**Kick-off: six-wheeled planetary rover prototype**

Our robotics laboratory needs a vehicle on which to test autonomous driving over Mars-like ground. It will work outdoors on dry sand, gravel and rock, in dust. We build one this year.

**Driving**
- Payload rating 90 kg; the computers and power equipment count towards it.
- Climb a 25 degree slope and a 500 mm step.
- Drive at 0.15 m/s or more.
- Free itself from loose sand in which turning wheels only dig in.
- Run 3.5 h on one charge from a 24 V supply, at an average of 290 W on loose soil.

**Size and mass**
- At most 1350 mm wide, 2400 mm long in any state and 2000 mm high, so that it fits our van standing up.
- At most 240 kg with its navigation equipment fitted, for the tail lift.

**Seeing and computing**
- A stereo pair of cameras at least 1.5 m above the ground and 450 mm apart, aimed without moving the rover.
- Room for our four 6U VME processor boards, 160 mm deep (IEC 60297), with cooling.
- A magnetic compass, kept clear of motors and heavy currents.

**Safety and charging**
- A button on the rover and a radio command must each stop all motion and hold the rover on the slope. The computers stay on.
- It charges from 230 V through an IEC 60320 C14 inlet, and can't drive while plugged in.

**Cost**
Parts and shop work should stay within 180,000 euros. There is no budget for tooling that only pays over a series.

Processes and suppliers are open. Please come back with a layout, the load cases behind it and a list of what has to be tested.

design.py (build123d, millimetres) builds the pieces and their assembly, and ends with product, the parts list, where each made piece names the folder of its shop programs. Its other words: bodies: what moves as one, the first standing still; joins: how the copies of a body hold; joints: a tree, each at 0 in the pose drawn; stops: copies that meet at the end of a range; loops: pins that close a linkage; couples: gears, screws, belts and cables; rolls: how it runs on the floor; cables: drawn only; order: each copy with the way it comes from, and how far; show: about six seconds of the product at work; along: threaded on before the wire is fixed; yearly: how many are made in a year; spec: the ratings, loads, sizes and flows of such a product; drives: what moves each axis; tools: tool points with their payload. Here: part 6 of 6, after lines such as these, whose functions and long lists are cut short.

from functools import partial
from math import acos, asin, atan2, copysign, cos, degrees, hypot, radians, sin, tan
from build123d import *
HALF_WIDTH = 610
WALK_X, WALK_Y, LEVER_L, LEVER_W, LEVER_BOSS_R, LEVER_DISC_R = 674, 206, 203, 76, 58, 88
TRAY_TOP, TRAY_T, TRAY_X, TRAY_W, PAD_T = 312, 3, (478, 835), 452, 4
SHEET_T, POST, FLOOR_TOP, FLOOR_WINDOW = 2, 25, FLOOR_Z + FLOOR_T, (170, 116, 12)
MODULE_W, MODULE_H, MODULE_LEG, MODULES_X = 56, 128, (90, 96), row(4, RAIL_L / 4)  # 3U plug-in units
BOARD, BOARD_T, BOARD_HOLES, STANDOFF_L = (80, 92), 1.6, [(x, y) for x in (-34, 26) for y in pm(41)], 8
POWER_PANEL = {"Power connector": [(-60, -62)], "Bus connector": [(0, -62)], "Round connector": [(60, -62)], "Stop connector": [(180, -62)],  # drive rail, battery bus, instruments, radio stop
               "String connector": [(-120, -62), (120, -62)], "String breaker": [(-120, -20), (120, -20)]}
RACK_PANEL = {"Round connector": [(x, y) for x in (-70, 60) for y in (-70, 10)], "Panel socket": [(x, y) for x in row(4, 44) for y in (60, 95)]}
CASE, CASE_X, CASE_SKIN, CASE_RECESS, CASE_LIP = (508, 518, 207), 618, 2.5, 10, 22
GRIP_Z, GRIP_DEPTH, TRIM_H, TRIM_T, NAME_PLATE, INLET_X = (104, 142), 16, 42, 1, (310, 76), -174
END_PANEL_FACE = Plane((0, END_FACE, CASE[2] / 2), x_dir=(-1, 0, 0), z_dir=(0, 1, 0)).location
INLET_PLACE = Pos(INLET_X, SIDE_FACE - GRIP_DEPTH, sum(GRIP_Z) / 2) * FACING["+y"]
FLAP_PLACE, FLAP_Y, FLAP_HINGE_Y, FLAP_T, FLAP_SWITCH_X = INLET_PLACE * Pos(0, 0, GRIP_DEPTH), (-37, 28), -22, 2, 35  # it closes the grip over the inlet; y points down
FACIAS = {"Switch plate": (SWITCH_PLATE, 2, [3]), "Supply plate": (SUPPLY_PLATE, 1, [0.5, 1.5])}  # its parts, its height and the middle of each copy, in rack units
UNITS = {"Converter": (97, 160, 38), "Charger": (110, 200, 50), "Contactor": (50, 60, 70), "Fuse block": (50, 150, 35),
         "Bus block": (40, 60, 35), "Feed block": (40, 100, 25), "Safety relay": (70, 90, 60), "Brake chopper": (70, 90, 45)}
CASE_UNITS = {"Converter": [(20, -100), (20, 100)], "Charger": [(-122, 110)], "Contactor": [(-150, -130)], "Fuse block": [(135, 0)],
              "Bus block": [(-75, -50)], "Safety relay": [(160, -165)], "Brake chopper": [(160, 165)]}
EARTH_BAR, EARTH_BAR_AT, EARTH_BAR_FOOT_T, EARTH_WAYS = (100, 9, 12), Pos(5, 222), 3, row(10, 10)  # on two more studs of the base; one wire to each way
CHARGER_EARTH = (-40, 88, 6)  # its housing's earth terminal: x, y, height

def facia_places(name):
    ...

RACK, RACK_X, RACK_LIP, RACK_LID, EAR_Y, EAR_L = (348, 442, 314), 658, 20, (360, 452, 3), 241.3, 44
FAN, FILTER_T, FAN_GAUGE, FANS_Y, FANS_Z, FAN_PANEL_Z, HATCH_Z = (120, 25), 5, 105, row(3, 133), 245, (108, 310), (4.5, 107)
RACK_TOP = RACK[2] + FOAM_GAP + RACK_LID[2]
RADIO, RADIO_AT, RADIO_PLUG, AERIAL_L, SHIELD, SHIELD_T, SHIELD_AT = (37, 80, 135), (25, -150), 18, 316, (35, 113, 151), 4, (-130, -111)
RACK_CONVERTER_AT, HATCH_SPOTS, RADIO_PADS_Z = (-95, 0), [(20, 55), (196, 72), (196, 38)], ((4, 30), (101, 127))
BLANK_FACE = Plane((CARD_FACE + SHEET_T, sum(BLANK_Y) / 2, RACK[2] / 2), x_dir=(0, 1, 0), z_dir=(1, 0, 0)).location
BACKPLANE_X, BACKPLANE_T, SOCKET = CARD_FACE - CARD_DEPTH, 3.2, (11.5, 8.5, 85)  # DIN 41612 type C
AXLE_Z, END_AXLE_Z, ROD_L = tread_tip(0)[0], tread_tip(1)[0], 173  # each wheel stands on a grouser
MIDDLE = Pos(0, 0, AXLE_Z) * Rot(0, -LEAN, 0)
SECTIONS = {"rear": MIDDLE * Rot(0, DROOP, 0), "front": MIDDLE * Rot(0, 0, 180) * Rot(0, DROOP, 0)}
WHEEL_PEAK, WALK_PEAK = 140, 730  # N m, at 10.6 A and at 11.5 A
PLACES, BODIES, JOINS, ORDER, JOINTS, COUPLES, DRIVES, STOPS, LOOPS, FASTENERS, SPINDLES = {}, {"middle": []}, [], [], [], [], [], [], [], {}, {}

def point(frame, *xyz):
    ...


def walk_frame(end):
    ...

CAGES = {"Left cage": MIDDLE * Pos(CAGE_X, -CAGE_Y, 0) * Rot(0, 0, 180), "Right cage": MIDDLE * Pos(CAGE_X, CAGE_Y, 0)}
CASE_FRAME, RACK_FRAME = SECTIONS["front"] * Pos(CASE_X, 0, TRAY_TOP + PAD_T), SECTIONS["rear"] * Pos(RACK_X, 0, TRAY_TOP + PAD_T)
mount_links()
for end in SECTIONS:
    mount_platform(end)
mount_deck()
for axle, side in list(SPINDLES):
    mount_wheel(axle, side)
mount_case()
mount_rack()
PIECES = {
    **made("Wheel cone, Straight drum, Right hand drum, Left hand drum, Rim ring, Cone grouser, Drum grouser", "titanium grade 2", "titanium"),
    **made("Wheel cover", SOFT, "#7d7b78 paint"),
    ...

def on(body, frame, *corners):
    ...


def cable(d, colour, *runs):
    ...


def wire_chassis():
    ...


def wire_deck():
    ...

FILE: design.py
def wire_cases():
    def top(name, k, dx=0, dy=0, rise=45):
        x, y = CASE_UNITS[name][k]
        return on("front platform", CASE_FRAME, *[(x + dx, y + dy, CASE_SKIN + UNITS[name][2] + z) for z in (0, rise)])
    def behind(face, x, y, reach=60, body="front platform"):
        return on(body, face, (x, y, -22), (x, y, -reach))
    here, control = partial(on, "front platform", CASE_FRAME), CASE_FRAME * Rot(0, 0, -90)
    (rail,), (bus,), (instruments,), (radio_stop,), strings = (POWER_PANEL[f"{kind} connector"] for kind in ("Power", "Bus", "Round", "Stop", "String"))
    for face, name, x, y in [(control * place, name, *spot) for plate in FACIAS for place in facia_places(plate) for name, spots in FACIAS[plate][0].items() for spot in spots]:
        if name == "Main switch":
            cable(14, "red", top("Bus block", 0, 10, 0, 115), behind(face, x, y + 4, 110)[::-1])
            cable(14, "red", behind(face, x, y - 4, 100), top("Fuse block", 0, 10, -62, 60)[::-1])
        elif name in ("Stop button", "Reset button"):
            cable(4, "yellow", behind(face, x, y), top("Safety relay", 0, 20, x / 5, 70)[::-1])
        else:
            low = (CASE_FRAME.inverse() * face * Pos(x, y)).position.Z < 70
            over = on("front platform", face, (x, y + 60, -35)) if low else []  # up, over the units
            cable(4, "red", behind(face, x, y, 35 if low else 60), over, top("Fuse block", 0, y / 2, x / 3.2, 60)[::-1])
    for plug_at, breaker, dy in zip(strings, POWER_PANEL["String breaker"], (22, -22)):
        cable(3.5, "red", behind(POWER_FACE, plug_at[0], plug_at[1] + 3, 40), behind(POWER_FACE, breaker[0], breaker[1] - 3, 40)[::-1])
        cable(3.5, "red", behind(POWER_FACE, breaker[0], breaker[1] + 3), top("Bus block", 0, 12, -dy, 55)[::-1])
        cable(3.5, "black", behind(POWER_FACE, plug_at[0], plug_at[1] - 3, 45), behind(POWER_FACE, plug_at[0] * 0.8, 0, 50)[1:], top("Bus block", 0, 4, -dy, 62)[::-1])
    cable(14, "red", behind(POWER_FACE, *bus, 64), here((-180, -10, 130)), top("Bus block", 0, -10, 0, 90)[::-1])
    cable(14, "red", top("Fuse block", 0, -15, -62, 95), top("Contactor", 0, 14, -14, 60)[::-1])
    cable(14, "red", top("Contactor", 0, -10, 14, 70), here((-175, -60, 140)), behind(POWER_FACE, *rail, 66)[::-1])
    cable(7, "red", top("Contactor", 0, -10, -14, 105), top("Brake chopper", 0, -20, -20, 130)[::-1])
    cable(4, "yellow", top("Safety relay", 0, -20, -20), top("Contactor", 0, 14, 14, 35)[::-1])
    cable(4, "yellow", top("Safety relay", 0, -20, 0, 60), top("Charger", 0, 40, -70, 70)[::-1])
    cable(4, "red", top("Safety relay", 0, 0, 35, 30), top("Fuse block", 0, 0, -45, 55)[::-1])
    cable(5, "yellow", top("Safety relay", 0, -20, 20, 55), here((-190, 0, 120)), behind(POWER_FACE, *instruments)[::-1])  # the run rail
    cable(5, "yellow", top("Safety relay", 0, 0, -35, 40), here((-190, -200, 102)), behind(POWER_FACE, *radio_stop, 50)[::-1])
    for k in (0, 1):
        cable(5, "red", top("Fuse block", 0, -18, 40 * k - 20), top("Converter", k, 30)[::-1])
        cable(5, "black", top("Converter", k, -30, rise=60 + 10 * k), here((-185, 50, 100 + 10 * k)), behind(POWER_FACE, *instruments)[::-1])
    cable(6, "red", top("Charger", 0, 30, -50), top("Bus block", 0, -10, 22, 60)[::-1])
    inlet = partial(on, "front platform", CASE_FRAME * INLET_PLACE * Pos(0, 0, TRIM_T))
    cable(4, "yellow", inlet((FLAP_SWITCH_X, 0, -22), (FLAP_SWITCH_X, 0, -45)), top("Charger", 0, 40, 10, 50)[::-1])  # in series with the charger's inhibit contact
    for x, colour in ((-7, "brown"), (7, "blue")):  # double insulated, since a loose one could reach the cable of the flap's switch
        cable(3, colour, inlet((x, -2, -24), (x, -2, -55)), top("Charger", 0, x - 40, 70, 40)[::-1])
    supply, *sheets, lid = [on("front platform", at, (16, 0, 2), (26, 0, 2), (26, 0, 34)) for at in PLACES["Earth lug"]]
    def to_bar(k, z):
        return on("front platform", PLACES["Earth bar"][0], (EARTH_WAYS[k], -20, z), (EARTH_WAYS[k], -20, EARTH_BAR[2] / 2), (EARTH_WAYS[k], 0, EARTH_BAR[2] / 2))
    cable(2.5, "#9ab52e", inlet((0, 2, -24), (0, 2, -40)), supply[::-1])
    (x, y), (dx, dy, height) = CASE_UNITS["Charger"][0], CHARGER_EARTH
    cable(2.5, "#9ab52e", here(*[(x + dx, y + dy, CASE_SKIN + UNITS["Charger"][2] + height + z) for z in (0, 18)]), to_bar(0, 70))
    cable(2.5, "#9ab52e", lid, here((-120, 40, 150), (-30, 100, 125)), to_bar(1, 110))  # long enough to lift the lid
    for k, lug in enumerate(sheets, 2):
        x, y, _ = (CASE_FRAME.inverse() * Pos(lug[-1][1])).position
        cable(2.5, "#9ab52e", lug, here((0.9 * x, 0.9 * y, 135 + 3 * k)), to_bar(k, 129 + 3 * k))

    rack, back = partial(on, "rear platform", RACK_FRAME), BACKPLANE_X - BACKPLANE_T
    def converter(dx, dy, rise=40):
        return rack(*[(RACK_CONVERTER_AT[0] + dx, dy, SHEET_T + UNITS["Converter"][2] + z) for z in (0, rise)])
    cable(8, "red", converter(20, -60), rack((-70, -170, 70), (back, -170, 70)))
    for y in FANS_Y:
        cable(4, "red", converter(-30, y / 3), rack((-110, y, FANS_Z), (SHEET_T + FILTER_T + FAN[1] - RACK[0] / 2, y, FANS_Z)))
    for k, (x, y) in enumerate(spot for spots in RACK_PANEL.values() for spot in spots):
        z = RACK[2] / 2 + y
        cable(4, "grey", behind(RACK_FRAME * BLANK_FACE, x, y, body="rear platform"), rack((-60, -20 + 3 * k, z), (-60, -75 - 9 * k, z), (back, -75 - 9 * k, z)))
    x, y = RACK_PANEL["Panel socket"][1]
    # its loose loop is taken up above the tray, where the grousers of a walking wheel can't reach it
    cable(5, "black", rack((RADIO_AT[0] + RADIO[0] / 2 + RADIO_PLUG, RADIO_AT[1], RACK_TOP + 15), (120, RADIO_AT[1], RACK_TOP + 15), (205, -190, RACK_TOP + 5), (235, -205, 60), (260, -130, 40), (255, -30, 230)),
          on("rear platform", RACK_FRAME * BLANK_FACE, (x, y, 70), (x, y, 10)))


CABLES, middle = [], partial(on, "middle", MIDDLE)
HALVES, CAGE_SIDES = {"rear": MIDDLE, "front": MIDDLE * Rot(0, 0, 180)}, dict(zip((-1, 1), CAGES.values()))
POWER_FACE, TERMINAL_AT = CASE_FRAME * Rot(0, 0, 90) * END_PANEL_FACE, STANDOFF_L - MODULE_W / 2 + BOARD_T + 5
wire_chassis()
wire_deck()
wire_cases()


def stride(pitch, lean, spare=5):
    move = {"rear pitch": pitch}
    for end in SECTIONS:
        height = (SECTIONS[end] * Rot(0, -pitch, 0) * Pos(WALK_X, 0, WALK_Y)).position.Z - END_AXLE_Z - spare
        swing = lean * degrees(acos(min(1, height / LEVER_L))) + degrees(acos((walk_frame(end).position.Z - END_AXLE_Z) / LEVER_L))
        move[f"{end} walk"] = round(swing - pitch, 1)
    return move


SHOW = [
    {"move": {"roll": 300, "pan": -75, "tilt": 20}, "seconds": 1},
    {"move": {"roll": 600, "pan": 85, "tilt": 35}, "seconds": 1.1},
    {"move": {"roll": 630, "pan": 45, **stride(1.5, -1)}, "seconds": 0.3, "steady": True},
    {"move": {"roll": 660, "pan": 0, "tilt": 0, **stride(9, -1)}, "seconds": 0.6, "steady": True},
    {"move": {"front roll": 3, "rear roll": -7}, "seconds": 0.4},
    {"move": {"front roll": 0, "rear roll": 0}, "seconds": 0.4},
    {"move": {"roll": 730, **stride(1.5, 1)}, "seconds": 0.6, "steady": True},
    {"move": {"roll": 790, **stride(-1, 1)}, "seconds": 0.3, "steady": True},
    {"move": {"roll": 850, **stride(1.5, 1)}, "seconds": 0.3, "steady": True},
    {"move": {"roll": 890, **stride(9, 1)}, "seconds": 0.4, "steady": True},
    {"move": {"roll": 930, **stride(1.5, -1)}, "seconds": 0.4, "steady": True},
    {"move": {"roll": 950, **stride(0, -1, 0)}, "seconds": 0.2, "steady": True},
]

WHEEL_JOINTS = [f"{axle} {side} wheel" for axle, side in SPINDLES]

product = {
    "name": "Six-wheeled planetary rover prototype",
    "yearly": 1,
    "pieces": PIECES,
    "bodies": BODIES,
    "joins": JOINS,
    "joints": JOINTS,
    "loops": LOOPS,
    "stops": STOPS,
    "couples": COUPLES,
    "drives": DRIVES,
    "tools": [{"on": f"Tray-{k}", "at": point(frame, sum(TRAY_X) / 2, 0, TRAY_TOP), "payload_kg": 45} for k, frame in enumerate(SECTIONS.values(), 1)],  # the 90 kg include the cases; here they come on top
    "rolls": {"along": [-1, 0, 0], "wheels": [[joint, *[n for n in BODIES[joint] if n.startswith("Drum grouser")]] for joint in WHEEL_JOINTS]},
    # Rails: 24 V, 54 Ah from six strings of two 12.8 V batteries, one in each wheel; 48 A with all drives at rated load, and the controller allows 75 A at most.
    #   On loose soil it draws 290 W (wheels 115, brakes 35, instruments 140): 3.5 h take 73 % of the charge.
    # Each string's lead (2.5 mm2) has a 25 A fuse at the batteries against a short, and at the bus a 15 A breaker, which trips first, is reset from outside and isolates it:
    #   four on the connector panel, two on the power panel. Every string, and each of the two heavy cables, has a plug of its own, but for the middle and the rear pair.
    #   The plugs of strings, battery bus, drive rail, instruments and radio stop have five different codings, so that none enters another's socket.
    # Battery bus: from the right cage's bus block by a cream cable to the one in the front case, and through the 100 A main switch to the fuse block and its 80 A main fuse.
    #   Every cable of 14 is 2 x 10 mm2 for 125 C: 75 A warm it by 33 K. The charger feeds the bus block from the 230 V inlet.
    # Protective earth: from the inlet to a stud of the case's base, which carries the earth bar; from there one wire each to the charger's housing and to a stud in every other sheet and plate.
    # Drive rail: 24 V, 75 A from the 80 A contactor, with the brake chopper across it, by the second cream cable to the left cage's bus block. Four 25 A fuses feed the feed blocks under the cages
    #   by cables of 7 (2 x 2.5 mm2 for 125 C; two boards, 22 A at most). From there each servo board has a cable of 7 of its own, to ways 5 and 6 of its supply terminal:
    #   one core and 11.5 A at most in each clamp. Each board has its own 15 A fuse. The lamp, switch and selector of the fuse panel hang on the block's 3 A way.
    # Stop circuit: the two channels of the safety relay go through the stop button and the radio stop receiver, watched for cross faults. The charger opens them while it has mains, and the switch under the inlet's flap while a plug holds that open.
    #   The receiver's black lead has six cores, 12 V and its two contacts, and ends in the signal box; the yellow cable takes the four of the contacts on to the stop connector and the relay.
    #   The relay latches until the reset button is pressed. Its contacts feed the contactor's coil and the run rail (24 V, 4 A), which alone feeds the eight brakes, enables the
    #   gate drivers and supplies the head. No motor can feed that rail back: when it drops, all ten drives stop and the brakes close, downhill too.
    # Instrument rails: 12 V, 10 A and 5 V from the two converters in the front case, with 24 V, the run rail and their return, on five contacts and the black cable to the signal box;
    #   the rack has its own converter (5 V, 20 A; 12 V for the three fans and the radio) on the dark grey cable through the hatch.
    # Six wheel motors (4.7 A, limited to 10.6 A), with brakes and encoders: one servo board each, grey axis cable (1.5 mm2 for the motor) to the junction block (in the middle, straight to
    #   the motor), black on through the spindle, where a coil lets the drive be drawn out to its plug. At the end axles it passes the walking axis in an open coil, with the battery leads.
    # Two walking motors (7.9 A, limited to 11.5 A), with brakes and encoders: one servo board each, black axis cable to the plug on the motor can. Their limit switches, closed when clear,
    #   only pull the board's 5 V inputs to the return. They meet in the junction block, and a grey lead of four cores takes both to ways 1 to 4 (two inputs, run rail, return)
    #   of that same board's supply terminal; it stops the lever there, and homes its encoder on them.
    # Lever and roll potentiometers: one on each junction block, and by its axis cable to that wheel's board. Pitch potentiometer and compass: signal box.
    # Pan and tilt steppers (1 A): head controller, on the run rail from the signal box.
    # Cameras: 12 V and video by the splitter and two coaxial cables to the rack. Inclinometer: orange cable to the rack. Radio modem: black cable to the rack.
    # A cable of 4 mm or more has all its cores, the return too, in one sheath, and ends at its part rather than on each terminal
    "cables": CABLES,
    "order": ORDER,
    "show": SHOW,
    "spec": {"grams": 205000, "size": [None, 2 * HALF_WIDTH, None], "volts": 24, "watts": 290, "run_hours": 3.5,
             "loads": [{"joint": "front walk", "newton_metres": WALK_PEAK}, {"joint": "front left wheel", "newton_metres": WHEEL_PEAK}]},
}
